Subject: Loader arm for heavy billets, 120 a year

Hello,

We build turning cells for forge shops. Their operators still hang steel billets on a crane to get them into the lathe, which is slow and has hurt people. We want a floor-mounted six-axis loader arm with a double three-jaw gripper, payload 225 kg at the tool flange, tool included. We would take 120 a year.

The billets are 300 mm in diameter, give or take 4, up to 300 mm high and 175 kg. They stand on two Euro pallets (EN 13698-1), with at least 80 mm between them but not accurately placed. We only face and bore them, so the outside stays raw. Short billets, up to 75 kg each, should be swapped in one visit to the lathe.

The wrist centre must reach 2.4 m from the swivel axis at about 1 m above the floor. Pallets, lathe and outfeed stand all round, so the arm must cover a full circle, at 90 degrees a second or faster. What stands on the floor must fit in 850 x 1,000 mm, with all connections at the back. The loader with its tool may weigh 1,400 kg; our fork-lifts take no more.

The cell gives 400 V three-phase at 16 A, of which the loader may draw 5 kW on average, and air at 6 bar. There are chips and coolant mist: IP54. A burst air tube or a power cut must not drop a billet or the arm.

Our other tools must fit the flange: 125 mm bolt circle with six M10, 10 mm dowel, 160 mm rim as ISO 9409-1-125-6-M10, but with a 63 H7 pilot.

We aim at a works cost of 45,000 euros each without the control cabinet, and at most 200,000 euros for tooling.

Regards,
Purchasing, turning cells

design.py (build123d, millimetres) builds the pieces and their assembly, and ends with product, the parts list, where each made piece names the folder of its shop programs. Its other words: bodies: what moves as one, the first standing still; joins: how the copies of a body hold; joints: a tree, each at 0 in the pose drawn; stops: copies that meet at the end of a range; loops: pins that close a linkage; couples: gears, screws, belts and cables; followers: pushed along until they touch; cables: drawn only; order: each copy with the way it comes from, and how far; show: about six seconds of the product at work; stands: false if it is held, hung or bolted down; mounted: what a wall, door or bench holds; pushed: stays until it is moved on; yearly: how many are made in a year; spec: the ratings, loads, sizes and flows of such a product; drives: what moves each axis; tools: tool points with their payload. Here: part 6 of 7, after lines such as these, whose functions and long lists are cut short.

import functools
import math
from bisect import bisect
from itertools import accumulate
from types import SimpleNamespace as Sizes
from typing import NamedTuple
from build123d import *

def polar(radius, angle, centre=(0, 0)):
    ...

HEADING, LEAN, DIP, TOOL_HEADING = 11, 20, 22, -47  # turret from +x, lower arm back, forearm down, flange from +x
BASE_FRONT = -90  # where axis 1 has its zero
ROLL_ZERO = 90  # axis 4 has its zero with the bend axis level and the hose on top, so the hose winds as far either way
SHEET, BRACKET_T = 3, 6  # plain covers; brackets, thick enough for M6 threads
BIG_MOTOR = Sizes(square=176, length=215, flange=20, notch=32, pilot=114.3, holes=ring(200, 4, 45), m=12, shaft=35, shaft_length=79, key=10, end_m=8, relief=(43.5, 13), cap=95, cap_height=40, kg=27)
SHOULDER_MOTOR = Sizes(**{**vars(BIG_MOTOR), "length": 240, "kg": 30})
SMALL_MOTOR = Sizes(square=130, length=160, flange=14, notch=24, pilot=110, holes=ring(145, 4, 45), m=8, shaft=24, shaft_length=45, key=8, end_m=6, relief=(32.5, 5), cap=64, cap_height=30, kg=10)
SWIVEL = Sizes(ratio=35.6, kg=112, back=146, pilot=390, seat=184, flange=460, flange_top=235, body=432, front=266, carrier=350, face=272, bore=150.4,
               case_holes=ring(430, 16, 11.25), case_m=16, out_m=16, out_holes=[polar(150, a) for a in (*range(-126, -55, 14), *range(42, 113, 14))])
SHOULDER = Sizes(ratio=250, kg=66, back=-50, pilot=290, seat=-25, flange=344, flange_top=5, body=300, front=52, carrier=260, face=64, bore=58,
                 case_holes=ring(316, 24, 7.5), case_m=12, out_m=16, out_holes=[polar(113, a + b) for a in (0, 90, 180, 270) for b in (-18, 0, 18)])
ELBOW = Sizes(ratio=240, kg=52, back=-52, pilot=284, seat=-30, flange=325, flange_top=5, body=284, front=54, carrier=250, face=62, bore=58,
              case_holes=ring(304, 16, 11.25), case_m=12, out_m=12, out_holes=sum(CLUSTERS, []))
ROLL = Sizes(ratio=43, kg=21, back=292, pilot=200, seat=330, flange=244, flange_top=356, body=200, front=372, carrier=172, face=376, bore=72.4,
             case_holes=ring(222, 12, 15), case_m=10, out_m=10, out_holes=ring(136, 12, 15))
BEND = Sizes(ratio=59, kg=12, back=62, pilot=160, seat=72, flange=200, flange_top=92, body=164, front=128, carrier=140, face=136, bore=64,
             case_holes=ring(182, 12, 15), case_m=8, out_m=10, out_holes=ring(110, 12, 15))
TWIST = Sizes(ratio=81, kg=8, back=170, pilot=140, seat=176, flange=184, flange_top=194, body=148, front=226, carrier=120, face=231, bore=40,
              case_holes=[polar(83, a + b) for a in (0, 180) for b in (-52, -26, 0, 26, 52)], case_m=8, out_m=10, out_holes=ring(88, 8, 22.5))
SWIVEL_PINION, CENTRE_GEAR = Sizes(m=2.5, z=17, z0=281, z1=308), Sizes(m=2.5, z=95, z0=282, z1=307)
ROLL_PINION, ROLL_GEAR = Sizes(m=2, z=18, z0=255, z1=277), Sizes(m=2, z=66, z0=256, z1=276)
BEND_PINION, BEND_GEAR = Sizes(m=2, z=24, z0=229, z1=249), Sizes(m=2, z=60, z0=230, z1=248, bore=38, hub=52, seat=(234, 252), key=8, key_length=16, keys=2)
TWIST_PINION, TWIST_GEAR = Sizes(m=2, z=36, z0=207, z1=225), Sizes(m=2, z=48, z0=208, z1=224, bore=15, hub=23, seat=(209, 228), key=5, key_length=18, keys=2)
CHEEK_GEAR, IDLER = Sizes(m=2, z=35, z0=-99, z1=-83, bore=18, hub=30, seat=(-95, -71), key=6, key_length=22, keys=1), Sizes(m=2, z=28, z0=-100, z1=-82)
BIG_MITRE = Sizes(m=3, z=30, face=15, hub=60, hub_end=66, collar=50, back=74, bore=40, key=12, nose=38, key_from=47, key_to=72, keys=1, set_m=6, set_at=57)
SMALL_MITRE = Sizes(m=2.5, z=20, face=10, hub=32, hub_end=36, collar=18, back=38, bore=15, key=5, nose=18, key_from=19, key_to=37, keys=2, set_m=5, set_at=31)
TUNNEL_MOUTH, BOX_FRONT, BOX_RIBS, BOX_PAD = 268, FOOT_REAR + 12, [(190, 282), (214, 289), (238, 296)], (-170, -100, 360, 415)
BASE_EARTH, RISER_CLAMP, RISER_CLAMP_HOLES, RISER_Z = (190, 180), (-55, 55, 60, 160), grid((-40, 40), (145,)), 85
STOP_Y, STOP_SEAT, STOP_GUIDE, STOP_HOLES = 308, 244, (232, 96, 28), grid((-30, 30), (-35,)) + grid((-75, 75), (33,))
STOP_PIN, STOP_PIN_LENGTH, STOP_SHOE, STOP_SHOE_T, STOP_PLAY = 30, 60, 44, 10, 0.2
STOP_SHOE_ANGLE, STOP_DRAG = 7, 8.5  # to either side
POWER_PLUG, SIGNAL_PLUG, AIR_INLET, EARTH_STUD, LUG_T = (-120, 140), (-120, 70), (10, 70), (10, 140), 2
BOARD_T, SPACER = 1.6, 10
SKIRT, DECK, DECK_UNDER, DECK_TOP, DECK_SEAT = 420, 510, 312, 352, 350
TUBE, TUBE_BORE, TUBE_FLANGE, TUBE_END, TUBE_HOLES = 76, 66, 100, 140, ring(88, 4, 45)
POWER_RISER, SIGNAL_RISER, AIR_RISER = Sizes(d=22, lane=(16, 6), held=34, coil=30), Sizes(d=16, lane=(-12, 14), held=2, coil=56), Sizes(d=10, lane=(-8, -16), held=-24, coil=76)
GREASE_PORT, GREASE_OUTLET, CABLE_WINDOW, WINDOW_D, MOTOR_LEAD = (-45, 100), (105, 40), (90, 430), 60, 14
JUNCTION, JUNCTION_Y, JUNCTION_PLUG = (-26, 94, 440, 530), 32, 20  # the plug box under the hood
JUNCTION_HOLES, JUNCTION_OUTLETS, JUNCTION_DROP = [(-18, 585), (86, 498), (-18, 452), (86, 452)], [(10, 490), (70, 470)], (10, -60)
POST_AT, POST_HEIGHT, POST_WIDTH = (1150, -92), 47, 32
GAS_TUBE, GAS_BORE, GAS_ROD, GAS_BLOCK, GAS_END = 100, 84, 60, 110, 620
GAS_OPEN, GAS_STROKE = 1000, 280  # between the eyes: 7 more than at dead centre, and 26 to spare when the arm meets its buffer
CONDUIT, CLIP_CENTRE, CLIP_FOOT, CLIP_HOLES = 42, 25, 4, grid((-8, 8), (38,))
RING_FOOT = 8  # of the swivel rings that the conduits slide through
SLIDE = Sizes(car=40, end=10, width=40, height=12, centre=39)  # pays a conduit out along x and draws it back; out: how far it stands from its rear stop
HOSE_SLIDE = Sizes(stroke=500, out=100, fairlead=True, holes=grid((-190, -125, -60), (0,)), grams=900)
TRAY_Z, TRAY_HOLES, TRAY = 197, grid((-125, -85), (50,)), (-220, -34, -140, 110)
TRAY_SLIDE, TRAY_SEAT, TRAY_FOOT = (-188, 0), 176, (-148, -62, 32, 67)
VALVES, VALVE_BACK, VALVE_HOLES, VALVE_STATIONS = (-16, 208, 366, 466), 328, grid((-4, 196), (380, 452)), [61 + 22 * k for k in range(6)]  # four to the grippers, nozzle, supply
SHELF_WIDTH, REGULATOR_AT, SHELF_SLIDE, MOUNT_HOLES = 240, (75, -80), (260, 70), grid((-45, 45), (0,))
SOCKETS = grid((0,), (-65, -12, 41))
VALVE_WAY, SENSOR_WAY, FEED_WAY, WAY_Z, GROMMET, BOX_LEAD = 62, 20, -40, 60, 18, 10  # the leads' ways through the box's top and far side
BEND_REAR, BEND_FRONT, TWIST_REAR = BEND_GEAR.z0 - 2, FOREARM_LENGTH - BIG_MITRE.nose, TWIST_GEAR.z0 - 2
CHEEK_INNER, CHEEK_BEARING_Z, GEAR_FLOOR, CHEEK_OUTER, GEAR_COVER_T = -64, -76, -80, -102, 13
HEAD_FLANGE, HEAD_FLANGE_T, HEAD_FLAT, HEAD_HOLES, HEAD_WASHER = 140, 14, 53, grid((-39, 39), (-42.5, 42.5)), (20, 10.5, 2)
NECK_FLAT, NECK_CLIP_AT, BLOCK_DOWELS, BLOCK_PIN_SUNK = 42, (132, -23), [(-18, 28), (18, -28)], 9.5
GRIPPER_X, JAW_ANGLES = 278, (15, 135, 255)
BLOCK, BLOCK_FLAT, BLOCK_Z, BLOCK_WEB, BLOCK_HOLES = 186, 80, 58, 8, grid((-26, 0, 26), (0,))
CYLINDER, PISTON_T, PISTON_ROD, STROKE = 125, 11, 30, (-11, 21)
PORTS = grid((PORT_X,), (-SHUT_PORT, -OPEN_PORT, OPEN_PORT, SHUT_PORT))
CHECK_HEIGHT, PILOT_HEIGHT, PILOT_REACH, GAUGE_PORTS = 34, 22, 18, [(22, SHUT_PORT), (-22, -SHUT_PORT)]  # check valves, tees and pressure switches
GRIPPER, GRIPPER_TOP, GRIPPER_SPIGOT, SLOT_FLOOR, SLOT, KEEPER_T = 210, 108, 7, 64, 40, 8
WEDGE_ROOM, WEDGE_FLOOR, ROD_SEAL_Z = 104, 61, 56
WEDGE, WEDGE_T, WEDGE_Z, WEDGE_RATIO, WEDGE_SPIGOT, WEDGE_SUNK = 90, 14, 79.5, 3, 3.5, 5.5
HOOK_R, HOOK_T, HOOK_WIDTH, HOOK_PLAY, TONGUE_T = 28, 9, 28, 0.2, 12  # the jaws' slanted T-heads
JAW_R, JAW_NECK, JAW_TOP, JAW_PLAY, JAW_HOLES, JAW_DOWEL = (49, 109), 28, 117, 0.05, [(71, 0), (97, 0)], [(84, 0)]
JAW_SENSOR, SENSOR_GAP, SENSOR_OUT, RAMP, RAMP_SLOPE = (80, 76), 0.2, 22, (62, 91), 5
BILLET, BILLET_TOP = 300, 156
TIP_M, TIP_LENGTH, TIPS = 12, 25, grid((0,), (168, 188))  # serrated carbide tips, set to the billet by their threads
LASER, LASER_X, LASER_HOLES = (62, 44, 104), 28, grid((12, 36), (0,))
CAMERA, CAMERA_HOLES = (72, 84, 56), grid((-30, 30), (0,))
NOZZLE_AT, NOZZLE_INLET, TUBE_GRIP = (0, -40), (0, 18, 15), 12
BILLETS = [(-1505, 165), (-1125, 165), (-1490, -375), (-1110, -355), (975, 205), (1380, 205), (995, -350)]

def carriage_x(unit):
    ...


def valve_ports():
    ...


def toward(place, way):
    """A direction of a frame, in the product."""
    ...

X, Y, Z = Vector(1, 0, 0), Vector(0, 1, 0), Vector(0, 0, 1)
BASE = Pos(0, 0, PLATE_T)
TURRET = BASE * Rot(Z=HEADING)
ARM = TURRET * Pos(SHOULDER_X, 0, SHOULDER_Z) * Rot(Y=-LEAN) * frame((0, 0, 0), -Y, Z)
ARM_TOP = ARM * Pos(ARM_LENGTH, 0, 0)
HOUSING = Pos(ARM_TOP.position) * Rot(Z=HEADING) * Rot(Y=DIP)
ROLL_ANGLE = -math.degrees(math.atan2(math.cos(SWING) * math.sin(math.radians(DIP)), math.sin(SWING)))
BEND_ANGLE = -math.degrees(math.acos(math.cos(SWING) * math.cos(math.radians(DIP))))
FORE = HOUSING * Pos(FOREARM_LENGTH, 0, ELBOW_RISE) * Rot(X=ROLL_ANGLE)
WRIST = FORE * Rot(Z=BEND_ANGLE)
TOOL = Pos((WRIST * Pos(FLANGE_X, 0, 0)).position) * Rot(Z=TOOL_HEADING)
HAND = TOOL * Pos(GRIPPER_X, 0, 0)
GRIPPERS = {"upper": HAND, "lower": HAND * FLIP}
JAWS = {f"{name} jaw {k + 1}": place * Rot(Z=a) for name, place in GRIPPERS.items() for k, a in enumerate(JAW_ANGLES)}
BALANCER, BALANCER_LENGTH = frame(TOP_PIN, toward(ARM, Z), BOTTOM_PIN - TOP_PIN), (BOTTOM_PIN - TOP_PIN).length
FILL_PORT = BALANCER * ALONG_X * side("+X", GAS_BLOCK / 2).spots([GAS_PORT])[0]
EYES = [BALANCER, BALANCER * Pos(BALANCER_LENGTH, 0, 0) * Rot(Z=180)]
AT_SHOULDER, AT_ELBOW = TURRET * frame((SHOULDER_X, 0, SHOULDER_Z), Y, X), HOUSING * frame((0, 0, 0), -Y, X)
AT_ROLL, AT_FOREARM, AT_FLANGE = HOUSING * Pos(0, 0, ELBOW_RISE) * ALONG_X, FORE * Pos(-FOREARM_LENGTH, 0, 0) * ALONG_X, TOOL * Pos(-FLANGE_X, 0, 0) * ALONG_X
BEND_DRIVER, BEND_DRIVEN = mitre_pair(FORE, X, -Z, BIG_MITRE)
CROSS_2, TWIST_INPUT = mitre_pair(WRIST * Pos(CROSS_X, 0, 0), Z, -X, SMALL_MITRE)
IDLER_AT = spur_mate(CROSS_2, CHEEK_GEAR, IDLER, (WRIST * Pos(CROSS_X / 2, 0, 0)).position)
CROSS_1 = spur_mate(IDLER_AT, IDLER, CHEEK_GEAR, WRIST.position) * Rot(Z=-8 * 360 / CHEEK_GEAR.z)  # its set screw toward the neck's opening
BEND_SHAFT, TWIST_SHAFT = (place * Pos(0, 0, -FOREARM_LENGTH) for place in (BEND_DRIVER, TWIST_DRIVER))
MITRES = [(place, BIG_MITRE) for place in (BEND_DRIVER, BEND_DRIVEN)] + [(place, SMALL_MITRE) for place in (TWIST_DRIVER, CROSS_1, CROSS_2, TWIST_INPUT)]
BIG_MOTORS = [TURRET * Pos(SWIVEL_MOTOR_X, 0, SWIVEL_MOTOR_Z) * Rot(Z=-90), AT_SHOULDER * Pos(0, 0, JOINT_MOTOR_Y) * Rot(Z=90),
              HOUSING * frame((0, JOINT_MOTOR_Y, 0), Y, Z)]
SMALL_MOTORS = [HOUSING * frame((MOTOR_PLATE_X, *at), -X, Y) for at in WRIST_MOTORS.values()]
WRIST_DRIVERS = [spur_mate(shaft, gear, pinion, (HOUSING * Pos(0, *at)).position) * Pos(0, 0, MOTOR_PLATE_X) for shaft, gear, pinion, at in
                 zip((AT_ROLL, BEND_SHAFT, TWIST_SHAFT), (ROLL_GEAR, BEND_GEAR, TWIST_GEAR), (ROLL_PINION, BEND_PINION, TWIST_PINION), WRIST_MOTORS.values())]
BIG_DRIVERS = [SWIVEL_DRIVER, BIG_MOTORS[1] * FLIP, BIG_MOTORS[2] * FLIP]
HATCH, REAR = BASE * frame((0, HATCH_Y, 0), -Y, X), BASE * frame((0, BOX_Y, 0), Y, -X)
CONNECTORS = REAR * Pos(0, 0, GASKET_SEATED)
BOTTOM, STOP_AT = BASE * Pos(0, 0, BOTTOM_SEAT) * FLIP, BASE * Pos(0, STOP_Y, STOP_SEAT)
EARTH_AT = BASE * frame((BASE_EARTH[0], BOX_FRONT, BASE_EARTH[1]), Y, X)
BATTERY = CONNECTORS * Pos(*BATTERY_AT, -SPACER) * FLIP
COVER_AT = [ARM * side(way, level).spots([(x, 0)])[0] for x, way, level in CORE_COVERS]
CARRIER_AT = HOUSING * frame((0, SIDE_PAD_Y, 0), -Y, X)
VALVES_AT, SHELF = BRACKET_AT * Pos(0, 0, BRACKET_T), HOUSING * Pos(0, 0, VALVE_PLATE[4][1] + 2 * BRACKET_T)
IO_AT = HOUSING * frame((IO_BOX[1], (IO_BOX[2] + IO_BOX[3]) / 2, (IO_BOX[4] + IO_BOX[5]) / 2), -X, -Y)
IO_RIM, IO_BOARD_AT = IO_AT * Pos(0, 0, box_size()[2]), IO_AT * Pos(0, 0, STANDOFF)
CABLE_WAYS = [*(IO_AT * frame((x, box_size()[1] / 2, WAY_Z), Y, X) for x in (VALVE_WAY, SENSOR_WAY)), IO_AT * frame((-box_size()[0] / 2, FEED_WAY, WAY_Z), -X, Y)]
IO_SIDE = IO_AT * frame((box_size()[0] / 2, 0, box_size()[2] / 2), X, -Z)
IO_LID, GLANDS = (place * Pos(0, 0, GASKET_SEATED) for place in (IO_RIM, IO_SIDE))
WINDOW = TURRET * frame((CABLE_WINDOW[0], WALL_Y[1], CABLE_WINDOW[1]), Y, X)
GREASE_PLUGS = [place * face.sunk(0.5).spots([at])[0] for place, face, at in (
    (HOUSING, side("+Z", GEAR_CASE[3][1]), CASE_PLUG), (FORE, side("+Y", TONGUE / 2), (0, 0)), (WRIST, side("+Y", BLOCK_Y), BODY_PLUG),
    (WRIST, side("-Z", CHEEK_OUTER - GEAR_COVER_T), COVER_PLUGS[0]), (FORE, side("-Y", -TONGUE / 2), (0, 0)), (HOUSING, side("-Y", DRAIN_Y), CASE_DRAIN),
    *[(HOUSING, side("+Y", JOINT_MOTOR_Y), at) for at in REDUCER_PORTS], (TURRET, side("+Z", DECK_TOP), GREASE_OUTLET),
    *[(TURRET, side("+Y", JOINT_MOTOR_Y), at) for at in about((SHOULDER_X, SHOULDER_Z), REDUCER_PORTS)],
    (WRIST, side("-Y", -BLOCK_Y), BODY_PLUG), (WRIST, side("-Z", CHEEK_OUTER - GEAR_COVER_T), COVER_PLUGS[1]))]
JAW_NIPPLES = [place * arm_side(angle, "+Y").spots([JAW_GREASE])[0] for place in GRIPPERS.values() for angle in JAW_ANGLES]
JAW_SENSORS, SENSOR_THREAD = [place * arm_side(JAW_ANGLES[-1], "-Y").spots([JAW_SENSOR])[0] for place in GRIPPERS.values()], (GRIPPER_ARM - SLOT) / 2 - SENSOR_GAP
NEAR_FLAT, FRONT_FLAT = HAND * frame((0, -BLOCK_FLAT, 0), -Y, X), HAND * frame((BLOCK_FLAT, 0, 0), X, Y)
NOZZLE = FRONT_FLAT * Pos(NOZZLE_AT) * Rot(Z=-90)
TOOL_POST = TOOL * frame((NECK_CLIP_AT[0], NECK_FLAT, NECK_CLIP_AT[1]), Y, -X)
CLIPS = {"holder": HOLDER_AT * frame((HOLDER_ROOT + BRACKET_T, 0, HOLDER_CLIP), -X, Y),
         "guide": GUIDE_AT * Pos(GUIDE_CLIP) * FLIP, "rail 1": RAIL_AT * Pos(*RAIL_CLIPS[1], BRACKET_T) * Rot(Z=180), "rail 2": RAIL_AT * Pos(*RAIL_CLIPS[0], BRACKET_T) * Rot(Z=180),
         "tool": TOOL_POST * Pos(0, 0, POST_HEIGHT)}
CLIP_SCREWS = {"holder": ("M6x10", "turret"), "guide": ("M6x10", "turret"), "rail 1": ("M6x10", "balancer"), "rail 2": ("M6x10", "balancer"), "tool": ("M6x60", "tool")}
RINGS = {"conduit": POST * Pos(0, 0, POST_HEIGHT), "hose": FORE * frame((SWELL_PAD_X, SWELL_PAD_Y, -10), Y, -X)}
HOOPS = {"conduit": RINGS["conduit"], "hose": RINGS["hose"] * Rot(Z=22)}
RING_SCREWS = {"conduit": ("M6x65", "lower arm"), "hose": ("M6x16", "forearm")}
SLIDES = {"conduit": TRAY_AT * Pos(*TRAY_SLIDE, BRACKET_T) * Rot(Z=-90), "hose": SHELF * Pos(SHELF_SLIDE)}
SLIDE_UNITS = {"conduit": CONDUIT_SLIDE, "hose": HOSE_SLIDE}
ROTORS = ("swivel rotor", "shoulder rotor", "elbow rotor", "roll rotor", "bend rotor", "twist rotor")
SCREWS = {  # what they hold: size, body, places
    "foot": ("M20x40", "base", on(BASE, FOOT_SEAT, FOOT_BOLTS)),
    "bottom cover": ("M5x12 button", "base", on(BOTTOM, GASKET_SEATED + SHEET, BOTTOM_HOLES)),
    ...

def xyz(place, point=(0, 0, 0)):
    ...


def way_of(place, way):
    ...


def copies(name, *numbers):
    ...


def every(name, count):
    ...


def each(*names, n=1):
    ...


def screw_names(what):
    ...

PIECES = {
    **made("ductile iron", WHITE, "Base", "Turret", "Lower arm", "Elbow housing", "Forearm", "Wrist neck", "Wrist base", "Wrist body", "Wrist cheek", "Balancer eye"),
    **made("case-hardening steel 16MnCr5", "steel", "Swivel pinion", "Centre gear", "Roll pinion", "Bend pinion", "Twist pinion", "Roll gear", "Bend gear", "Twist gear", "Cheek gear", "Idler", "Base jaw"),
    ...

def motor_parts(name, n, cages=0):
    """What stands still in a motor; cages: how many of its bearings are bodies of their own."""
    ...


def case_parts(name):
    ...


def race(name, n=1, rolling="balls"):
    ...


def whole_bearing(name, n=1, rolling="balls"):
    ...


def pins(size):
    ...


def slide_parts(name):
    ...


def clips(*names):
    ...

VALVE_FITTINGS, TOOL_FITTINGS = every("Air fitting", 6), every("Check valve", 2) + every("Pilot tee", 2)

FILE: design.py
DRIVER_KEYS, REAR_KEYS, FRONT_KEYS, GEAR_KEYS = (copies("Key 5x5x18", n, n + 1) for n in (1, 3, 5, 7))
BODIES = {
    "base": [],
    "drag stop": ["Drag stop-1"],
    "turret": each("Turret", "Swivel reducer carrier", "Shoulder reducer carrier", "Cable tube", "Cable bush", "Window bush", "Junction hood", "Junction box", "Conduit guide", "Conduit holder", "Grease nipple") + every("Tube O-ring", 2)
    + every("Shoulder buffer", 2) + copies("Grease plug", 9, 10, 11) + motor_parts("Large motor", 1) + motor_parts("Shoulder motor", 1) + each("Balancer pin", "Eye bearing inner", "Pin washer", n=2) + clips("holder", "guide"),
    "centre gear": each("Centre gear", "Swivel reducer input"),
    "swivel rotor": each("Large motor rotor", "Swivel pinion"),
    "lower arm": each("Lower arm", "Elbow reducer carrier", "Clamp post", "Balancer pin", "Eye bearing inner", "Pin washer") + case_parts("Shoulder") + every("Core cover", 3)
    + copies("Grease nipple", 2, 3) + ["Guide ring foot-1"],
    "shoulder rotor": ["Shoulder motor rotor-1", "Shoulder reducer input-1"],
    "balancer": each("Gas spring cylinder", "Fill valve", "Balancer eye", "Eye cap", "Conduit rail") + race("Eye", 1, "rollers") + clips("rail 1", "rail 2"),
    "balancer rod": ["Gas spring rod-1", "Gas spring guard-1", *each("Balancer eye", "Eye cap", n=2), *race("Eye", 2, "rollers")],
    "elbow housing": each("Elbow housing", "Motor plate", "Valve carrier", "Valve bracket", "Valve terminal", "Regulator", "Tray spacer", "Box tray", "Elbow box", "Elbow box lid", "Valve board", "Gland plate",
                          "Elbow box top", "Elbow box bottom", "Lid gasket", "Gland gasket", "Grease plug")
    + case_parts("Elbow") + case_parts("Roll") + motor_parts("Large motor", 2) + [part for k in range(3) for part in motor_parts("Wrist motor", k + 1, k)] + VALVE_FITTINGS
    + every("Board standoff", 6) + every("Clinch stud", 4) + every("Clinch nut", 4) + every("Lid post", 4) + every("Signal socket", 3) + every("Grommet", 3)
    + each("Conduit slide rail", "Hose slide rail") + pins("8x24") + every("Elbow buffer", 2) + copies("Grease plug", 6, 7, 8),
    **{f"{name} carriage": slide_parts(name)[1:] for name in SLIDES},
    **{f"{name} ring": [f"Guide ring-{k + 1}"] for k, name in enumerate(RINGS)},
    "elbow rotor": ["Large motor rotor-2", "Elbow reducer input-1"],
    "roll input": each("Roll reducer input", "Roll gear"),
    "roll rotor": each("Wrist motor rotor", "Roll pinion"),
    "forearm": each("Forearm", "Roll reducer carrier", "Wrist neck", "Wrist base", "Neck circlip", "Cross circlip", "Cross bearing outer", "Cheek bearing inner", "Rear seal", "Neck seal") + race("Rear") + race("Neck")
    + case_parts("Bend") + ["Guide ring foot-2", *copies("Grease plug", 2, 5)],
    "bend input": ["Bend reducer input-1", "Large mitre gear-2", "Set screw M6x6-2"],
    "bend shaft": each("Bend shaft", "Bend gear", "Bend gear circlip", "Large mitre gear", "Set screw M6x6", "Key 12x8x25", "Rear bearing inner", "Neck bearing inner") + race("Steady", 1) + race("Steady", 2)
    + every("Key 8x7x16", 2) + every("Core bearing outer", 2) + ["Core bearing balls-2"],
    "bend motor cage": ["Wrist motor bearing-3"],
    "bend rotor": ["Wrist motor rotor-2", "Bend pinion-1"],
    "wrist": each("Wrist body", "Wrist cheek", "Cheek cover", "Gear cover", "Bend reducer carrier", "Wave spring", "Cheek seal") + case_parts("Twist") + race("Cheek") + race("Cross", 2) + race("Idler", 1) + race("Idler", 2)
    + ["Cross circlip-2", *pins("6x16"), *every("Dowel 10x30", 2), *copies("Grease plug", 3, 4, 12, 13)],
    "twist input": ["Twist reducer input-1", "Small mitre gear-4", "Set screw M5x6-4"],
    "front cross shaft": each("Cross shaft", "Cheek gear", "Cheek gear circlip", "Cross bearing inner", "Key 6x6x22", n=2) + each("Small mitre gear", "Set screw M5x6", n=3) + FRONT_KEYS,
    "idler": ["Idler-1", *every("Idler bearing inner", 2)],
    "cross cage": ["Cross bearing balls-1"],
    "rear cross shaft": each("Cross shaft", "Cheek gear", "Cheek gear circlip", "Cross bearing inner", "Key 6x6x22") + each("Small mitre gear", "Set screw M5x6", n=2) + REAR_KEYS,
    "core cage": ["Core bearing balls-1"],
    "twist shaft": each("Twist shaft", "Twist gear", "Twist gear circlip", "Small mitre gear", "Set screw M5x6") + DRIVER_KEYS + GEAR_KEYS + every("Core bearing inner", 2) + every("Steady bearing inner", 2),
    "twist motor front cage": ["Wrist motor bearing-5"],
    "twist motor rear cage": ["Wrist motor bearing-6"],
    "twist rotor": ["Wrist motor rotor-3", "Twist pinion-1"],
    "tool": each("Twist reducer carrier", "Tool flange", "Tool adapter", "Tool neck", "Hose post", "Centre block", "Laser sensor", "Camera", "Blow nozzle") + ["Diamond pin 10x20-2"] + every("Gripper body", 2)
    + every("Jaw keeper", 2) + every("Rod O-ring", 2) + copies("Cylinder O-ring", 2, 4) + every("Pressure switch", 2) + TOOL_FITTINGS + pins("10x20") + clips("tool")
    + every("Washer M10", 4) + every("Jaw nipple", len(JAWS)) + every("Jaw sensor", 2),
    **{f"{name} piston": each("Piston", "Wedge", n=k + 1) + [f"Cylinder O-ring-{2 * k + 1}"] for k, name in enumerate(GRIPPERS)},
    **{name: each("Base jaw", "Finger", "Dowel 8x16", n=k + 1) + copies("Finger tip", 2 * k + 1, 2 * k + 2) for k, name in enumerate(JAWS)},
    "billet": [f"Billet-{len(BILLETS) + 1}"],
}
for what, (_, body, _) in SCREWS.items():
    BODIES[body] += screw_names(what)

# The wrist's other gears are no press fits: keys turn them, and a shoulder with a circlip or set screw holds each.
# Keys (P9), dowels (m6), clinch parts and the bearings' outer rings are drawn size on size: their grip lies in the catalogues' tolerances
CLINCHED = every("Board standoff", 6) + every("Clinch stud", 4) + every("Clinch nut", 4)
PRESSED = [("Cable bush-1", "Cable tube-1"), ("Window bush-1", "Turret-1"), *[(name, "Elbow box-1") for name in ["Grommet-3", *CLINCHED]], *[(name, "Elbow box top-1") for name in every("Grommet", 2)],
           *[(pin, "Centre block-1") for pin in pins("10x20")],
           *[(pin, "Elbow housing-1") for pin in pins("8x24")], *[each("Eye bearing inner", "Balancer pin", n=n) for n in (1, 2)],
           ("Roll gear-1", "Roll reducer input-1"), ("Rear bearing inner-1", "Bend shaft-1"), ("Rear bearing outer-1", "Forearm-1"), ("Neck bearing inner-1", "Bend shaft-1"), ("Neck bearing outer-1", "Wrist neck-1"),
           ("Rear seal-1", "Forearm-1"), ("Neck seal-1", "Wrist neck-1"), ("Cheek seal-1", "Wrist body-1"),
           *[(f"{name} bearing {part}-{n}", shaft) for name in ("Core", "Steady") for n in (1, 2) for part, shaft in (("inner", "Twist shaft-1"), ("outer", "Bend shaft-1"))],
           *[each("Cross bearing inner", "Cross shaft", n=n) for n in (1, 2)], *zip(every("Cross bearing outer", 2), ("Wrist base-1", "Wrist body-1")),
           *[(f"Idler bearing inner-{n}", "Idler-1") for n in (1, 2)],
           ("Cheek bearing inner-1", "Wrist base-1"), *[(pin, "Wrist body-1") for pin in pins("6x16") + every("Dowel 10x30", 2)],
           ("Key 12x8x25-1", "Bend shaft-1"), *[(name, shaft) for names, shaft in ((every("Key 8x7x16", 2), "Bend shaft-1"), (DRIVER_KEYS + GEAR_KEYS, "Twist shaft-1"), (REAR_KEYS, "Cross shaft-1"), (FRONT_KEYS, "Cross shaft-2")) for name in names],
           *[each("Key 6x6x22", "Cross shaft", n=n) for n in (1, 2)], ("Diamond pin 10x20-2", "Tool flange-1"), *[each("Dowel 8x16", "Base jaw", n=k + 1) for k in range(len(JAWS))]]
JOINS = [[*pair, "press"] for pair in PRESSED] + [[f"Billet-{k + 1}", f"Pallet-{1 + (x > 0)}", "rests"] for k, (x, _) in enumerate(BILLETS)]
JOINS += [[end, "Elbow box-1", "weld"] for end in each("Elbow box top", "Elbow box bottom")]  # tight along the whole seam, and ground flush at the rim
JOINS += [[*each("Cheek gear circlip", "Cross shaft", n=n), "snap"] for n in (1, 2)]  # a circlip springs tight into its groove


def hinge(name, on, moves, place, way=Z, limits=None, posed=0):
    """limits: the axis's range from its own zero; posed: where it stands as drawn."""
    return {"name": name, "type": "hinge", "on": on, "moves": moves, "at": xyz(place), "axis": way_of(place, way), **({"range": [round(v - posed, 1) for v in limits]} if limits else {})}


def spins(body, on, place, z=0):
    return hinge(body, on, body, place * Pos(0, 0, z))


def slide(name, on, moves, place, way, limits, **more):
    return {"name": name, "type": "slide", "on": on, "moves": moves, "at": xyz(place), "axis": way_of(place, way), "range": [round(v, 2) for v in limits], **more}


STROKES = {"upper": STROKE, "lower": (0, STROKE[1])}  # the billet stops the lower jaws
GRIPPED = ["Finger tip-7", *BODIES["billet"]]  # one of the six tips that the lower piston presses on the billet
JOINTS = [  # roll and twist have the range of the arm with its tool hose on; bare, each would turn 360 either way
    hinge("swivel", "base", "turret", TURRET * Pos(0, 0, SWIVEL.flange_top), Z, (-180, 180), HEADING - BASE_FRONT),
    hinge("shoulder", "turret", "lower arm", AT_SHOULDER, Z, (-60, 76), -LEAN),
    hinge("elbow", "lower arm", "elbow housing", ARM_TOP, Z, (-86, 90), -LEAN - DIP),
    hinge("roll", "elbow housing", "forearm", AT_ROLL * Pos(0, 0, ROLL.seat), Z, (-210, 210), ROLL_ANGLE - ROLL_ZERO),
    hinge("bend", "forearm", "wrist", FORE, Z, (-125, 125), BEND_ANGLE),
    hinge("twist", "wrist", "tool", AT_FLANGE * Pos(0, 0, TWIST.flange_top), Z, (-210, 210)),
    hinge("balancer", "lower arm", "balancer", BALANCER),
    slide("balancer rod", "balancer", "balancer rod", BALANCER * Pos(GAS_END, 0, 0), X, (GAS_OPEN - GAS_STROKE - BALANCER_LENGTH, GAS_OPEN - BALANCER_LENGTH)),
    hinge("swivel stop", "base", "drag stop", BASE * Pos(0, 0, STOP_SEAT + STOP_SHOE_T / 2), Z, (-STOP_DRAG, STOP_DRAG)),
    *[slide(f"{name} slide", "elbow housing", f"{name} carriage", SLIDES[name] * Pos(carriage_x(unit), 0, SLIDE.height), X, (-unit.out, unit.stroke - unit.out), holds_by=slide_parts(name))
      for name, unit in SLIDE_UNITS.items()],
    *[{**spins(f"{name} ring", body, RINGS[name], RING_FOOT), "slack": True} for name, (_, body) in RING_SCREWS.items()],
    spins("centre gear", "turret", TURRET, SWIVEL.flange_top),
    *[spins(body, on, place) for body, on, place in zip(ROTORS, ("turret", "turret", "elbow housing", "elbow housing"), BIG_DRIVERS + WRIST_DRIVERS)],
    spins("roll input", "elbow housing", AT_ROLL, ROLL.seat),
    spins("bend input", "forearm", FORE, BEND.flange_top),
    spins("bend shaft", "forearm", BEND_DRIVER, -BIG_MITRE.back),
    spins("twist input", "wrist", AT_FLANGE, TWIST.flange_top),
    spins("front cross shaft", "wrist", CROSS_2, -SMALL_MITRE.back),
    spins("idler", "wrist", IDLER_AT, GEAR_FLOOR),

    spins("bend motor cage", "elbow housing", WRIST_DRIVERS[1]),
    spins("bend rotor", "bend motor cage", WRIST_DRIVERS[1]),
    spins("cross cage", "forearm", CROSS_1, -SMALL_MITRE.back),
    spins("rear cross shaft", "cross cage", CROSS_1, -SMALL_MITRE.back),
    spins("core cage", "forearm", TWIST_SHAFT, BEND_REAR),
    spins("twist shaft", "core cage", TWIST_SHAFT, BEND_REAR),
    spins("twist motor front cage", "elbow housing", WRIST_DRIVERS[2]),
    spins("twist motor rear cage", "twist motor front cage", WRIST_DRIVERS[2]),
    spins("twist rotor", "twist motor rear cage", WRIST_DRIVERS[2]),
    *[slide(f"{name} grip", "tool", f"{name} piston", place * Pos(0, 0, ROD_SEAL_Z), Z, STROKES[name]) for name, place in GRIPPERS.items()],
    *[slide(name, "tool", name, place * Pos(JAW_HOLES[0][0], 0, WEDGE_Z), X, [v / WEDGE_RATIO for v in STROKES[name.split()[0]]]) for name, place in JAWS.items()],
    slide("billet", "tool", "billet", GRIPPERS["lower"] * Pos(0, 0, BILLET_TOP), Z, (0, 80), comes_out=True, after={"lower grip": STROKE[1]}, holds_by=GRIPPED),
]
LOOPS = [{"between": ["balancer rod", "turret"], "at": xyz(EYES[1]), "axis": way_of(EYES[1], Z)},
         *[{"type": "slot", "between": [name, f"{name.split()[0]} piston"], "at": xyz(place, (HOOK_R, 0, WEDGE_Z)), "axis": way_of(place, Y), "along": way_of(place, (-1, 0, WEDGE_RATIO))}
           for name, place in JAWS.items()]]


def couple(follows, drive, ratio, follower, driver, **more):
    return {"follows": follows, "drive": drive, "ratio": ratio, "between": [follower, driver], **more}


def reduced(follows, drive, ratio, name):
    return couple(follows, drive, ratio, f"{name} reducer input-1", f"{name} reducer carrier-1", unit=True)


SWIVEL_STAGE, ROLL_STAGE, BEND_STAGE, TWIST_STAGE = (gear.z / pinion.z for gear, pinion in ((CENTRE_GEAR, SWIVEL_PINION), (ROLL_GEAR, ROLL_PINION), (BEND_GEAR, BEND_PINION), (TWIST_GEAR, TWIST_PINION)))
COUPLES = [
    reduced("centre gear", "swivel", -SWIVEL.ratio, "Swivel"),
    couple("swivel rotor", "centre gear", SWIVEL_STAGE, "Swivel pinion-1", "Centre gear-1"),
    couple("shoulder rotor", "shoulder", SHOULDER.ratio, "Shoulder reducer input-1", "Shoulder reducer case-1", unit=True),
    reduced("elbow rotor", "elbow", ELBOW.ratio, "Elbow"),
    reduced("roll input", "roll", ROLL.ratio, "Roll"),
    couple("roll rotor", "roll input", -ROLL_STAGE, "Roll pinion-1", "Roll gear-1"),
    reduced("bend input", "bend", BEND.ratio, "Bend"),
    couple("bend shaft", "bend input", 1, *every("Large mitre gear", 2)),
    couple("bend motor cage", "roll", -BEND_STAGE, "Bend pinion-1", "Bend gear-1"),
    couple("bend rotor", "bend shaft", -BEND_STAGE, "Bend pinion-1", "Bend gear-1"),
    reduced("twist input", "twist", TWIST.ratio, "Twist"),
    couple("front cross shaft", "twist input", 1, *copies("Small mitre gear", 3, 4)),
    couple("idler", "front cross shaft", -CHEEK_GEAR.z / IDLER.z, "Idler-1", "Cheek gear-2"),
    couple("cross cage", "bend", 1, "Cheek gear-1", "Idler-1"),
    couple("rear cross shaft", "idler", -IDLER.z / CHEEK_GEAR.z, "Cheek gear-1", "Idler-1"),
    couple("core cage", "cross cage", -1, *every("Small mitre gear", 2)),
    couple("twist shaft", "rear cross shaft", -1, *every("Small mitre gear", 2)),
    *[couple(follows, drive, -TWIST_STAGE, "Twist pinion-1", "Twist gear-1") for follows, drive in (("twist motor front cage", "roll"), ("twist motor rear cage", "core cage"), ("twist rotor", "twist shaft"))],
]


def drive(joint, motor, n, rated, peak, speed, **more):
    return {"joint": joint, "by": each(f"{motor} frame", f"{motor} rotor", n=n), "rated": rated, "peak": peak, "speed": speed, "brake": True, **more}


AIR_BAR, MOST_BAR, GREASED = 6, 8, 0.1  # GREASED: friction in the wedge and the jaws' guides
GRIP_PULL = round(AIR_BAR / 10 * math.pi / 4 * (CYLINDER ** 2 - PISTON_ROD ** 2), -2)
JAW_TILT = 2 * (sum(z for _, z in TIPS) / len(TIPS) - WEDGE_Z) / (GRIPPER / 2 - JAW_R[0])  # what a jaw's guide bears, for each newton on its tips
JAW_FORCE = round(GRIP_PULL / len(JAW_ANGLES) / math.tan(math.atan(1 / WEDGE_RATIO) + math.atan(GREASED)) / (1 + GREASED * JAW_TILT), -2)  # three of them, on tips that bite at 0.4, hold 2.6 x a 175 kg billet
# Rated: at most the motor's, times the ratio, times 0.85. Peak: what the reducer takes when speeding up.
# With the tool and a 175 kg billet the shoulder bears 12.6 kN m stretched forward, of which the gas spring takes 9.7 (37 kN on a lever of 265), and 11.7 stretched back, of which it takes 4.4.
# That leaves the motor 7.3 at most, and 4.6 on the way to the pallets. The speeds are each axis's top speed, for seconds; under full load the controller keeps the motors' mean heat to their rating.
DRIVES = [drive("swivel", "Large motor", 1, 4500, 7800, 100), drive("shoulder", "Shoulder motor", 1, 7400, 17500, 90), drive("elbow", "Large motor", 2, 5800, 12250, 97),
          drive("roll", "Wrist motor", 1, 1400, 3900, 120), drive("bend", "Wrist motor", 2, 1380, 3400, 120, **{"with": "roll"}), drive("twist", "Wrist motor", 3, 780, 1960, 190, **{"with": "bend"}),
          *[{"joint": f"{name} grip", "by": ["Centre block-1", f"Piston-{k + 1}"], "rated": GRIP_PULL, "peak": GRIP_PULL, "speed": 40} for k, name in enumerate(GRIPPERS)]]


def run(body, place, *points):
    """Points of a cable in a frame; (point, way) where its heading is given."""
    return [(body, (place * Pos(p[0] if len(p) == 2 else p)).position, toward(place, p[1]) if len(p) == 2 else None) for p in points]


def clipped(name, way=1):
    return run(CLIP_SCREWS[name][1], CLIPS[name], ((0, 0, CLIP_CENTRE), (way, 0, 0)))


def cable(d, *runs, finish="black rubber"):
    spots = sum(runs, [])
    near = lambda k: spots[min(max(k, 0), len(spots) - 1)][1]
    heading = lambda k: sum((step.normalized() for step in (near(k) - near(k - 1), near(k + 1) - near(k)) if step.length), Vector())
    return {"d": d, "finish": finish, "through": [[body, [round(v, 2) for v in at], [round(v, 4) for v in (way or heading(k)).normalized()]] for k, (body, at, way) in enumerate(spots)]}


def ringed(name, way=1):
    return run(f"{name} ring", HOOPS[name], ((0, 0, RING_FOOT + CLIP_CENTRE + 1), (way, 0, 0)))


def tail(name, way=1, across=0, up=0):
    """Where a conduit ends on its carriage, and its leads come out."""
    return run(f"{name} carriage", SLIDES[name], ((carriage_x(SLIDE_UNITS[name]) - SLIDE.car / 2, across, SLIDE.centre + up), (way, 0, 0)))


def plugged(at):
    return run("turret", TURRET, ((*at, JUNCTION[2] - JUNCTION_PLUG), Z))


def outlet(k, way):
    x, z = JUNCTION_OUTLETS[k]
    return run("turret", TURRET, ((x, JUNCTION_Y + JUNCTION_PLUG - 6, z), (0, way, 0)))


def riser(line, start, finish="black rubber"):
    """From the connector plate through the clamp, loose once round the drum, and up the cable tube: 1.3 m take the swivel's 180 each way."""
    coil = [(*polar(r, a), line.coil) for r, a in ((170, 38), (182, -20), (200, -83), (205, -147), (110, -187))]
    return cable(line.d, run("base", CONNECTORS, (start, -Z)), run("base", BASE, *[((line.held, TUNNEL_MOUTH + y, RISER_Z), -Y) for y in (20, 0)], *coil, ((*line.lane, TUBE_END), Z)),
                 run("turret", TURRET, ((*line.lane, DECK_SEAT - 10), Z)), plugged(line.lane), finish=finish)


def terminal(x, y, way=Z):
    return run("elbow housing", IO_BOARD_AT, ((x, y, BOARD_T + 10), way))


def through(k, way=Z):
    return run("elbow housing", CABLE_WAYS[k], ((0, 0, 0), way))


def motor_plug(body, place, motor=BIG_MOTOR):
    return run(body, place, ((motor.square / 2 + 108, 0, motor.length - 62), X))


def wrist_plug(k, way):
    return run("elbow housing", SMALL_MOTORS[k], (Vector(SMALL_MOTOR.square / 2 - 17, 0, SMALL_MOTOR.length + 12) + Vector(way).normalized() * 11, way))


def elbow(*points):
    return run("elbow housing", HOUSING, *points)


def hand(*points):
    return run("tool", HAND, *points)


def looped(z, out, way=1):
    """A lead's U along the far side of the wrist motors; it shortens as the conduit's carriage runs out."""
    return elbow(*[((50, 160 + out, z + 90), X * way), ((95, 165 + out, z + 45), -Z * way), ((50, 170 + out, z), -X * way), ((-115, 170 + out, z), -X * way)][::way])


HOSE_END = Vector(NECK_CLIP_AT[0] + 18 - GRIPPER_X, NECK_FLAT + POST_HEIGHT + CLIP_CENTRE, NECK_CLIP_AT[1])
CABLES = [
    riser(POWER_RISER, (*POWER_PLUG, -16)),
    riser(SIGNAL_RISER, (*SIGNAL_PLUG, -16)),
    riser(AIR_RISER, (*AIR_INLET, -8), "#2f6fc0 plastic"),
    cable(5, run("base", BATTERY, ((-40, 0, BOARD_T + 8), Z)), run("base", CONNECTORS, (20, 100, -70), ((SIGNAL_PLUG[0] + 30, SIGNAL_PLUG[1], -16), Z))),
    cable(5, run("base", EARTH_AT, ((0, 0, 6), Z)), run("base", CONNECTORS, ((POWER_PLUG[0] - 36, POWER_PLUG[1], -16), Z)), finish="#b8c232 plastic"),
    cable(5, run("base", EARTH_AT, ((0, 0, 6), Z)), run("base", CONNECTORS, (-90, 190, -75), ((*EARTH_STUD, -6), Z)), finish="#b8c232 plastic"),
    cable(CONDUIT, outlet(0, 1), run("turret", TURRET, (-24, 130, 490), (-100, 163, 488)), clipped("holder"),
          run("turret", TURRET, (-273, 18, 480), (-262, -83, 472), (-173, -162, 463), (-50, -183, 440)), clipped("guide"), run("turret", TURRET, (285, -206, 508), (335, -262, 640)), clipped("rail 1"), clipped("rail 2"), ringed("conduit"),
          elbow((22, -193, 147), (-75, -205, 216), (-156, -157, 240), ((TRAY_SLIDE[0], -70, TRAY_Z + BRACKET_T + SLIDE.centre), Y)), tail("conduit", -1)),
    cable(MOTOR_LEAD, motor_plug("turret", BIG_MOTORS[0]), run("turret", TURRET, (-110, -254, 525), (-63, -192, 450), (-68, -114, 375), (-18, -72, 370)), plugged(JUNCTION_DROP)),
    cable(MOTOR_LEAD, motor_plug("turret", BIG_MOTORS[1], SHOULDER_MOTOR), run("turret", TURRET, (240, 298, 378), (130, 280, 410)), run("turret", WINDOW, ((0, 0, 3), -Z), ((0, 0, -16), -Z)), outlet(1, -1)),
    cable(MOTOR_LEAD, motor_plug("elbow housing", BIG_MOTORS[2]), elbow((14, 247, 290), (84, 257, 336), (135, 235, 293), (98, 207, 235), (-125, 205, 250)), tail("conduit", up=10)),
    cable(10, wrist_plug(0, X), elbow((0, 124, 372)), looped(268, 10), tail("conduit", across=10)),
    cable(10, wrist_plug(1, X), elbow((8, 172, 284)), looped(226, 10), tail("conduit", up=-10)),
    cable(10, wrist_plug(2, (0, -1, 0)), elbow((10, 50, 320), (-3, 122, 330)), looped(240, 22), tail("conduit", across=-10)),
    *[cable(d, tail("conduit", -1), looped(254, 20, -1), elbow((-45, 172, 305)), through(2, -Z), terminal(x, -36, -Z)) for d, x in ((BOX_LEAD, -47), (5, 10), (5, 67))],  # commands, signals and 24 V share one sheath
    *[cable(4, run("elbow housing", GLANDS, ((x, y, BRACKET_T - 10), -Z)), terminal(5 + 15 * k, 36, -Z)) for k, (x, y) in enumerate(SOCKETS)],
    # The leads and tubes to the tool hose stand in tall loops, long enough to follow its carriage from stop to stop.
    *[cable(d, terminal(*at), through(1), elbow((-45, -25, 520), (80, -5, 530), (175, 15, 565), (150, 50, 615), (50, 70, 600), (35, 70, 545)), tail("hose")) for d, at in ((BOX_LEAD, (-5, 36)), (5, (77, 20)))],  # so do sensors and camera
    cable(BOX_LEAD, terminal(-45, 36), through(0), elbow((-80, -80, 560), (-20, -105, 590), (15, -150, 540), ((22, -180, VALVES[3]), -Z))),
    cable(AIR_RISER.d, tail("conduit", -1), looped(282, 22, -1), elbow((-7, 150, 440), (-8, 100, 565), (-12, 20, 580), (-10, -50, 535), ((REGULATOR_AT[0] - 33, REGULATOR_AT[1], 510), X))),
    cable(6, elbow(((REGULATOR_AT[0] + 33, REGULATOR_AT[1], 524), (1, 0, 0.6)), (150, -110, 600), (205, -170, 540), (200, -215, 420)), run("elbow housing", VALVES_AT, ((*valve_ports()[-1], 34), -Z))),
    *[cable(6, run("elbow housing", VALVES_AT, ((x, y, 34), Z), ((x, y + 30, 56), Y), ((x, VALVES[3], 50), Y)), elbow((x + 10, -190, 570), (x + 20, -110, 625), (110 + 7 * k, 0, 620), (20, 50, 590), (20, 70, 535)), tail("hose"), finish="#9a9ca0 plastic")
      for k, (x, y) in enumerate(valve_ports()[:-1])],
    cable(CONDUIT, tail("hose"), run("elbow housing", SLIDES["hose"], (((HOSE_SLIDE.stroke + SLIDE.car) / 2 + SLIDE.end / 2, 0, SLIDE.centre), X)), elbow(((740, 95, 435), (1, 0.2, -0.95))),
          ringed("hose", -1), run("forearm", FORE, ((-50, 195, -15), (1, 0.1, 0.3))), run("wrist", WRIST, ((130, 170, 40), (1, -0.15, -0.1))), clipped("tool", -1), hand((HOSE_END, X))),
    *[cable(6, run("tool", NEAR_FLAT, ((x, z, CHECK_HEIGHT), Z)), hand((-66, -146, z), (-116, -85, math.copysign(25, z) + z / 3), (-122, 0, math.copysign(57, z) + z / 6), (-108, 60, math.copysign(58, z)), (-88, 108, math.copysign(25, z) - 15), (HOSE_END, -X)))
      for x, z in PORTS],
    *[cable(4, run("tool", NEAR_FLAT, ((x - PILOT_REACH + TUBE_GRIP, a, PILOT_HEIGHT), -X), ((x - PILOT_REACH, a, PILOT_HEIGHT), -X), ((x - PILOT_REACH, b, PILOT_HEIGHT), X), ((x - PILOT_REACH + TUBE_GRIP, b, PILOT_HEIGHT), X)))
      for (x, a), (_, b) in (PORTS[:2], PORTS[2:])],
    cable(4, run("tool", JAW_SENSORS[0], ((0, 0, SENSOR_OUT), Z)), hand((-126, -36, 74), (-132, 10, 66), (-112, 62, 56), (-90, 106, 10), (HOSE_END, -X))),
    cable(4, run("tool", JAW_SENSORS[1], ((0, 0, SENSOR_OUT), Z)), hand((-126, 70, -80), (-116, 108, -82), (-88, 114, -52), (HOSE_END, -X))),
    *[cable(4, run("tool", FRONT_FLAT, ((y, z, 36), Z)), hand((132, y + 30, z), (95, 88, math.copysign(40, z)), (0, 112, z / 4 - 18), (HOSE_END, -X))) for y, z in GAUGE_PORTS],
    cable(5, hand(((LASER_X + LASER[0] / 2, -104, -40), X), (128, -70, -56), (140, 30, -56), (70, 98, -34), (0, 108, -23), (HOSE_END, -X))),
    cable(6, hand(((BLOCK_FLAT + 40, CAMERA[1] / 2, 0), Y), (70, 96, -5), (0, 110, -12), (HOSE_END, -X))),
    cable(6, run("tool", NOZZLE, (Vector(NOZZLE_INLET) - Y * TUBE_GRIP, Y), (NOZZLE_INLET, Y)), hand((70, 84, -40), (0, 106, -34), (HOSE_END, -X))),
]


def put(names, place=BASE, way=Z, travel=100):
    return {"put": [names] if isinstance(names, str) else names, "from": way_of(place, way), "travel": travel}


def lead_in(name, *moves):
    """A piece that goes in round a corner; moves (frame, way and length) from its place outward."""
    return {"put": [name], "path": [[round(v, 4) for v in toward(place, way)] for place, way in moves]}


def bolt(*sets, extra=20):
    return [put(screw_names(what), SCREWS[what][2][0], Z, int(SCREWS[what][0].split()[0].split("x")[1]) + extra) for what in sets]


def bolt_singly(what):
    return [{**bolt(what)[0], "put": [name]} for name in screw_names(what)]


def group(name, *steps):
    return {"group": name, "steps": [{"put": steps[0]}, *steps[1:]]}


def geared_motor(k, motor, n, gear, place):
    """A motor with its pinion, ready to go in."""
    return group(f"motor {k}", motor_parts(motor, n) + [f"{motor} rotor-{n}"], put(gear, place), *bolt(f"pinion {k}"))


def whole_reducer(name):
    return case_parts(name) + [f"{name} reducer carrier-1"] + ([] if name in ("Shoulder", "Elbow") else [f"{name} reducer input-1"])


def clip_on(*names):
    return [step for name in names for step in (put(clips(name), CLIPS[name], Z, 40), *bolt(f"{name} clip"))]


def ring_on(name):
    return [put(each("Guide ring foot", "Guide ring", n=list(RINGS).index(name) + 1), RINGS[name], Z, 40), *bolt(f"{name} ring")]


def slide_on(name):
    return [put(slide_parts(name), SLIDES[name], Z, 40), *bolt(f"{name} slide")]


def keyed(names, shaft):
    return [put(name, shaft, way, 20) for name, way in zip(names, (X, -X))]


def plugs(*numbers):
    return [put(f"Grease plug-{n}", GREASE_PLUGS[n - 1], Z, 20) for n in numbers]


def cross_shaft_group(n, place, keys):
    return group(f"cross shaft {n}", [f"Cross shaft-{n}"], put(whole_bearing("Cross", n), place, Z, 50), *keyed(keys, place), *keyed([f"Key 6x6x22-{n}"], place))


def gripper_steps(k, name):
    place, jaws = GRIPPERS[name], list(enumerate(JAWS, 1))[3 * k:3 * k + 3]
    return [group(f"{name} piston", [f"Piston-{k + 1}"], put(f"Cylinder O-ring-{2 * k + 1}", place, -Z, 20)),
            group(f"{name} jaws", [f"Wedge-{k + 1}"], *[put(f"Base jaw-{n}", JAWS[jaw], (1, 0, -WEDGE_RATIO), 50) for n, jaw in jaws]),
            group(f"{name} gripper", [f"Gripper body-{k + 1}"], put(f"Rod O-ring-{k + 1}", place, -Z, 20), put(f"Cylinder O-ring-{2 * k + 2}", place, -Z, 20), put(f"@{name} piston", place, -Z, 60),
                  put(f"@{name} jaws", place, Z, 60), *bolt(f"{name} wedge"), *[put(f"Jaw nipple-{n}", JAW_NIPPLES[n - 1], Z, 20) for n, _ in jaws],
                  put(f"Jaw sensor-{k + 1}", JAW_SENSORS[k], Z, 40)),
            put(f"@{name} gripper", place, Z, 60), put(f"Jaw keeper-{k + 1}", place, Z, 30), *bolt(f"{name} gripper"),
            *[step for n, jaw in jaws for step in (put(f"Dowel 8x16-{n}", place, Z, 20), put(f"Finger-{n}", place, Z, 30), *bolt(jaw), put(copies("Finger tip", 2 * n - 1, 2 * n), JAWS[jaw], X, 40))]]


def locked(*numbers):
    """The set screws of mitre gears, the two large ones counted first."""
    names = every("Set screw M6x6", 2) + every("Set screw M5x6", 4)
    return [put(names[k], MITRES[k][0], X, 10) for k in numbers]


WRIST_STEPS = [
    cross_shaft_group(1, CROSS_1, REAR_KEYS), cross_shaft_group(2, CROSS_2, FRONT_KEYS),
    group("twist shaft", ["Twist shaft-1"], put(whole_bearing("Steady", 1), FORE, -X, 110), put(whole_bearing("Core", 1), FORE, -X, 40)),
    group("shafts", ["Bend shaft-1"], put("@twist shaft", FORE, -X, 1020), put(whole_bearing("Steady", 2), FORE, X, 110), put(whole_bearing("Core", 2), FORE, X, 40)),
    group("neck", ["Wrist neck-1"], put("Neck seal-1", FORE, X, 60), put(whole_bearing("Neck"), FORE, X, 50), put("Neck circlip-1", FORE, X, 20), put("@shafts", FORE, -X, 260), lead_in("Key 12x8x25-1", (BEND_SHAFT, X * 8), (FORE, X * 80)),
          *keyed(DRIVER_KEYS, TWIST_SHAFT), put("Large mitre gear-1", FORE, X, 70), put("Small mitre gear-1", FORE, X, 30), *locked(0, 2)),
    group("bend reducer", whole_reducer("Bend"), put("Large mitre gear-2", FORE, -Z, 50), *locked(1)),
    group("twist reducer", whole_reducer("Twist"), put("Small mitre gear-4", WRIST, -X, 30), *locked(5)),
    group("wrist body", ["Wrist body-1"], put("Wave spring-1", WRIST, Z, 30), put(whole_bearing("Cheek"), WRIST, Z, 30), put("Cheek seal-1", WRIST, Z, 20), put("@cross shaft 2", WRIST, -Z, 100), put("Cross circlip-2", WRIST, -Z, 60),
          lead_in("Small mitre gear-3", (WRIST, Z * 21), (WRIST, X * 100)), *locked(4), *plugs(3, 12),
          put(every("Dowel 10x30", 2), WRIST, Z, 30), put(pins("6x16"), WRIST, -Z, 20)),
    group("idler", ["Idler-1"], put(whole_bearing("Idler", 1), WRIST, Z, 20), put(whole_bearing("Idler", 2), WRIST, -Z, 20)),
    group("gear cover", ["Gear cover-1"], *plugs(4, 13)),
    group("forearm", ["Wrist base-1"], put("@cross shaft 1", FORE, -Z, 80), put("Cross circlip-1", FORE, -Z, 60), put("Small mitre gear-2", FORE, Z, 130), *locked(3),
          *plugs(2, 5), put("@neck", FORE, -X, 150), *bolt("wrist base"),
          put("Forearm-1", FORE, -X, 780), *bolt_singly("neck"), put(whole_bearing("Rear"), FORE, -X, 200), put("Rear seal-1", FORE, -X, 200),
          put("@bend reducer", FORE, Z, 80), *bolt("bend case"), put("@wrist body", FORE, -Z, 200),
          put("Wrist cheek-1", FORE, Z, 70), *bolt("bend carrier", "cheek"), put("Cheek cover-1", FORE, Z, 20), *bolt("cheek cover"), put(every("Cheek gear", 2), FORE, -Z, 40),
          put(every("Cheek gear circlip", 2), FORE, -Z, 20), put("@idler", FORE, -Z, 50), put("@gear cover", FORE, -Z, 30), *bolt("gear cover"), put("@twist reducer", WRIST, X, 70), *bolt("twist case"), put("Tool flange-1", WRIST, X, 30), *bolt("flange"),
          put(whole_reducer("Roll"), FORE, -X, 200), *bolt("roll carrier"), put("Roll gear-1", FORE, -X, 90), *keyed(every("Key 8x7x16", 2), BEND_SHAFT), put("Bend gear-1", FORE, -X, 60),
          put("Bend gear circlip-1", FORE, -X, 40), *keyed(GEAR_KEYS, TWIST_SHAFT), put("Twist gear-1", FORE, -X, 30), put("Twist gear circlip-1", FORE, -X, 20)),
]
TOOL_STEPS = [
    group("tool", ["Centre block-1"], put(pins("10x20"), HAND, -X, 20), put("Tool neck-1", HAND, -X, 30), *bolt("centre block"),
          *[lead_in(name, (HAND, X * -50), (HAND, Vector(0, *at) * 2)) for *names, at in zip(every("Washer M10", 4), screw_names("head flange"), HEAD_HOLES) for name in names],
          put(every("Pressure switch", 2), FRONT_FLAT, Z, 20), put(TOOL_FITTINGS, NEAR_FLAT, Z, 20),
          *[step for k, name in enumerate(GRIPPERS) for step in gripper_steps(k, name)],
          put("Laser sensor-1", NEAR_FLAT, Z, 30), *bolt("laser"),
          put("Blow nozzle-1", FRONT_FLAT, Z, 20), put("Camera-1", FRONT_FLAT, Z, 30), *bolt("camera")),
    put("Diamond pin 10x20-2", TOOL, X, 30), put("Tool adapter-1", TOOL, X, 40), *bolt("adapter"), put("@tool", TOOL, X, 30), *bolt_singly("tool neck"), put("Hose post-1", TOOL_POST, Z, 20), *clip_on("tool"),
]
ORDER = [
    {"put": every("Front floor plate", 2) + every("Rear floor plate", 2)},
    group("closed base", ["Base-1"], put("Bottom gasket-1", BOTTOM, Z, 20), put("Bottom cover-1", BOTTOM, Z, 20), *bolt("bottom cover")), put("@closed base"), *bolt("foot"),
    put("Drag stop-1", travel=20), put("Stop guide-1", travel=70), *bolt("stop guide"),
    put(whole_reducer("Swivel"), travel=150), *bolt("swivel case"), put("Centre gear-1"), *bolt("centre gear"), put("Turret-1"), *bolt("swivel carrier"),
    group("cable tube", ["Cable tube-1"], put("Tube O-ring-2", way=-Z, travel=220), put("Tube O-ring-1", way=-Z, travel=40)), put("@cable tube", travel=240), *bolt("cable tube"), put("Cable bush-1", travel=30),
    put("Window bush-1", WINDOW, Z, 30), put("Grease nipple-1", travel=20), *plugs(9, 10, 11), put("Shoulder buffer-1", TURRET, -X, 20), put("Shoulder buffer-2", TURRET, X, 20),
    group("holder", ["Conduit holder-1"], *clip_on("holder")), put("@holder", travel=150), *bolt("holder", extra=150),
    geared_motor(1, "Large motor", 1, "Swivel pinion-1", BIG_DRIVERS[0]), put("@motor 1", travel=160), *bolt("motor 1"), put("Balancer pin-2", ARM, Z, 70), *bolt("lower pin flange"),
    put("Junction hood-1", travel=320), *[lead_in(name, (TURRET, Z * 60), (TURRET, Y * 120), (TURRET, Z * 450)) for name in screw_names("hood")],
    lead_in("Junction box-1", (TURRET, Y * 128), (TURRET, Z * 400)), *bolt("junction box"),
    put(whole_reducer("Shoulder"), ARM, Z, 150), *bolt("shoulder carrier"), put("Lower arm-1", ARM, Z, 150), *bolt("shoulder case"),
    geared_motor(2, "Shoulder motor", 1, "Shoulder reducer input-1", BIG_DRIVERS[1]), put("@motor 2", ARM, -Z, 280), *bolt("motor 2"),
    *[step for k, place in enumerate(COVER_AT) for step in (put(f"Core cover-{k + 1}", place, Z, 20), *bolt(f"core cover {k + 1}"))],
    put(copies("Grease nipple", 2, 3), ARM, Z, 40), put("Balancer pin-1", ARM, Z, 70), *bolt("upper pin flange"),
    *WRIST_STEPS,
    *[geared_motor(k + 4, "Wrist motor", k + 1, f"{name} pinion-1", WRIST_DRIVERS[k]) for k, name in enumerate(("Roll", "Bend", "Twist"))],
    geared_motor(3, "Large motor", 2, "Elbow reducer input-1", BIG_DRIVERS[2]),
    group("upper arm", ["Elbow housing-1"], put(every("Elbow buffer", 2), HOUSING, -Z, 30), put(pins("8x24"), HOUSING, -X, 30), *plugs(1, 6, 7, 8),
          put(whole_reducer("Elbow"), AT_ELBOW, Z, 60), *bolt("elbow case"), put("@forearm", HOUSING, X, 160), *bolt_singly("roll case"),
          put("Motor plate-1", HOUSING, -X, 40), *bolt("motor plate"), lead_in("@motor 5", (HOUSING, X * -75), (HOUSING, Y * 250)), *bolt("motor 5", extra=180),
          *[step for k in (6, 4) for step in (put(f"@motor {k}", HOUSING, -X, 120), *bolt(f"motor {k}", extra=180))],
          put("@motor 3", HOUSING, Y, 160), *bolt("motor 3")),
    put("@upper arm", ARM, -Z, 320), *bolt("elbow carrier"),
    group("balancer", each("Gas spring cylinder", "Gas spring rod", "Gas spring guard"), *[put(f"Balancer eye-{k + 1}", place, -X, 40) for k, place in enumerate(EYES)],
          *[put(whole_bearing("Eye", n, "rollers"), BALANCER, Z, 60) for n in (1, 2)]),
    # The gas spring's port is still open, so its rod is drawn out to meet the pins, while motor 2's brake and a hoist hold the arm.
    put("@balancer", ARM, Z, 70), put(every("Pin washer", 2), ARM, Z, 40), *bolt("upper pin", "lower pin"), put(every("Eye cap", 2), ARM, Z, 40), *bolt("upper cap", "lower cap"),
    put("Fill valve-1", FILL_PORT, Z, 20),  # only now is it charged, and then the hoist let go
    put("Conduit rail-1", ARM, Z, 20), *bolt("rail"), *clip_on("rail 1", "rail 2"), put("Clamp post-1", ARM, Z, 20), *ring_on("conduit"),
    group("guide", ["Conduit guide-1"], *clip_on("guide")), put("@guide", travel=20), *bolt("guide", extra=150),
    put("Hatch gasket-1", HATCH, Z, 20), put("Hatch-1", HATCH, Z, 20), *bolt("hatch"),
    group("connector plate", ["Connector plate-1"], put(every("Panel plug", 2) + ["Air inlet-1"], REAR, Z, 40), put(every("Board spacer", 4) + ["Earth lug-1"], REAR, -Z, 20),
          *bolt("plugs", "earth"), put("Battery board-1", REAR, -Z, 20), *bolt("battery board")),
    put("Riser clamp-1", REAR, Z, 200), *bolt("riser clamp"), put("Earth lug-2", REAR, Z, 150), *bolt("base earth"),
    put("Connector gasket-1", REAR, Z, 20), put("@connector plate", REAR, Z, 50), *bolt("connector plate"),
    put("Valve carrier-1", CARRIER_AT, Z, 20), *bolt("valve carrier"),
    group("valves", ["Valve bracket-1"], put("Valve terminal-1", VALVES_AT, Z, 20), *bolt("valves"), put(VALVE_FITTINGS, VALVES_AT, Z, 20), put("Regulator-1", SHELF, Z, 20), *bolt("regulator"),
          *slide_on("hose")),
    put("@valves", HOUSING, Z, 300), *bolt("valve bracket"),
    put("Tray spacer-1", HOUSING, Z, 30), put("Box tray-1", HOUSING, Z, 30),

    group("box", ["Elbow box-1"], put("Elbow box top-1", IO_AT, Y, 20), put("Elbow box bottom-1", IO_AT, -Y, 20), put(CLINCHED[:-4], IO_AT, -Z, 20), *[lead_in(nut, (IO_SIDE, Z * -20), (IO_AT, Z * 130)) for nut in CLINCHED[-4:]],
          put(every("Lid post", 4), IO_AT, Z, 130), put("Valve board-1", IO_AT, Z, 130), *bolt("I/O board"),
          put("Gland gasket-1", GLANDS, Z, 20), put("Gland plate-1", GLANDS, Z, 20), *bolt("gland plate"), put(every("Signal socket", 3), GLANDS, Z, 20), *[put(f"Grommet-{k + 1}", place, Z, 20) for k, place in enumerate(CABLE_WAYS)]),
    put("@box", HOUSING, Z, 300), *bolt("box"), put("Lid gasket-1", HOUSING, Z, 260), put("Elbow box lid-1", HOUSING, Z, 260), *bolt("lid"), *slide_on("conduit"), *ring_on("hose"),
    *TOOL_STEPS,
    put(every("Pallet", 2), travel=20), put(every("Billet", len(BILLETS)), travel=20), put(BODIES["billet"], GRIPPERS["lower"], Z, 80),
]


def move(seconds, *angles):
    return {"move": dict(zip(("swivel", "shoulder", "elbow", "roll", "bend", "twist", "conduit slide", "hose slide"), angles)), "seconds": seconds}


PAYLOAD = 225
ABOVE_PALLET, ON_PALLET = (-5.5, 5, -17, -4, -12, 21, 0, 20), (-5.5, 36.7, -23.4, -11, -26, 57.5, 0, 50)
product = {
    "name": "Six-axis billet loader, 225 kg",
    "yearly": 120,
    "pieces": PIECES,
    "bodies": BODIES,
    "joins": JOINS,
    "joints": JOINTS,
    "loops": LOOPS,
    "couples": COUPLES,
    "followers": [{"joint": "swivel stop", "between": ["Drag stop-1", "Turret-1"], "pushed": True}],
    "drives": DRIVES,
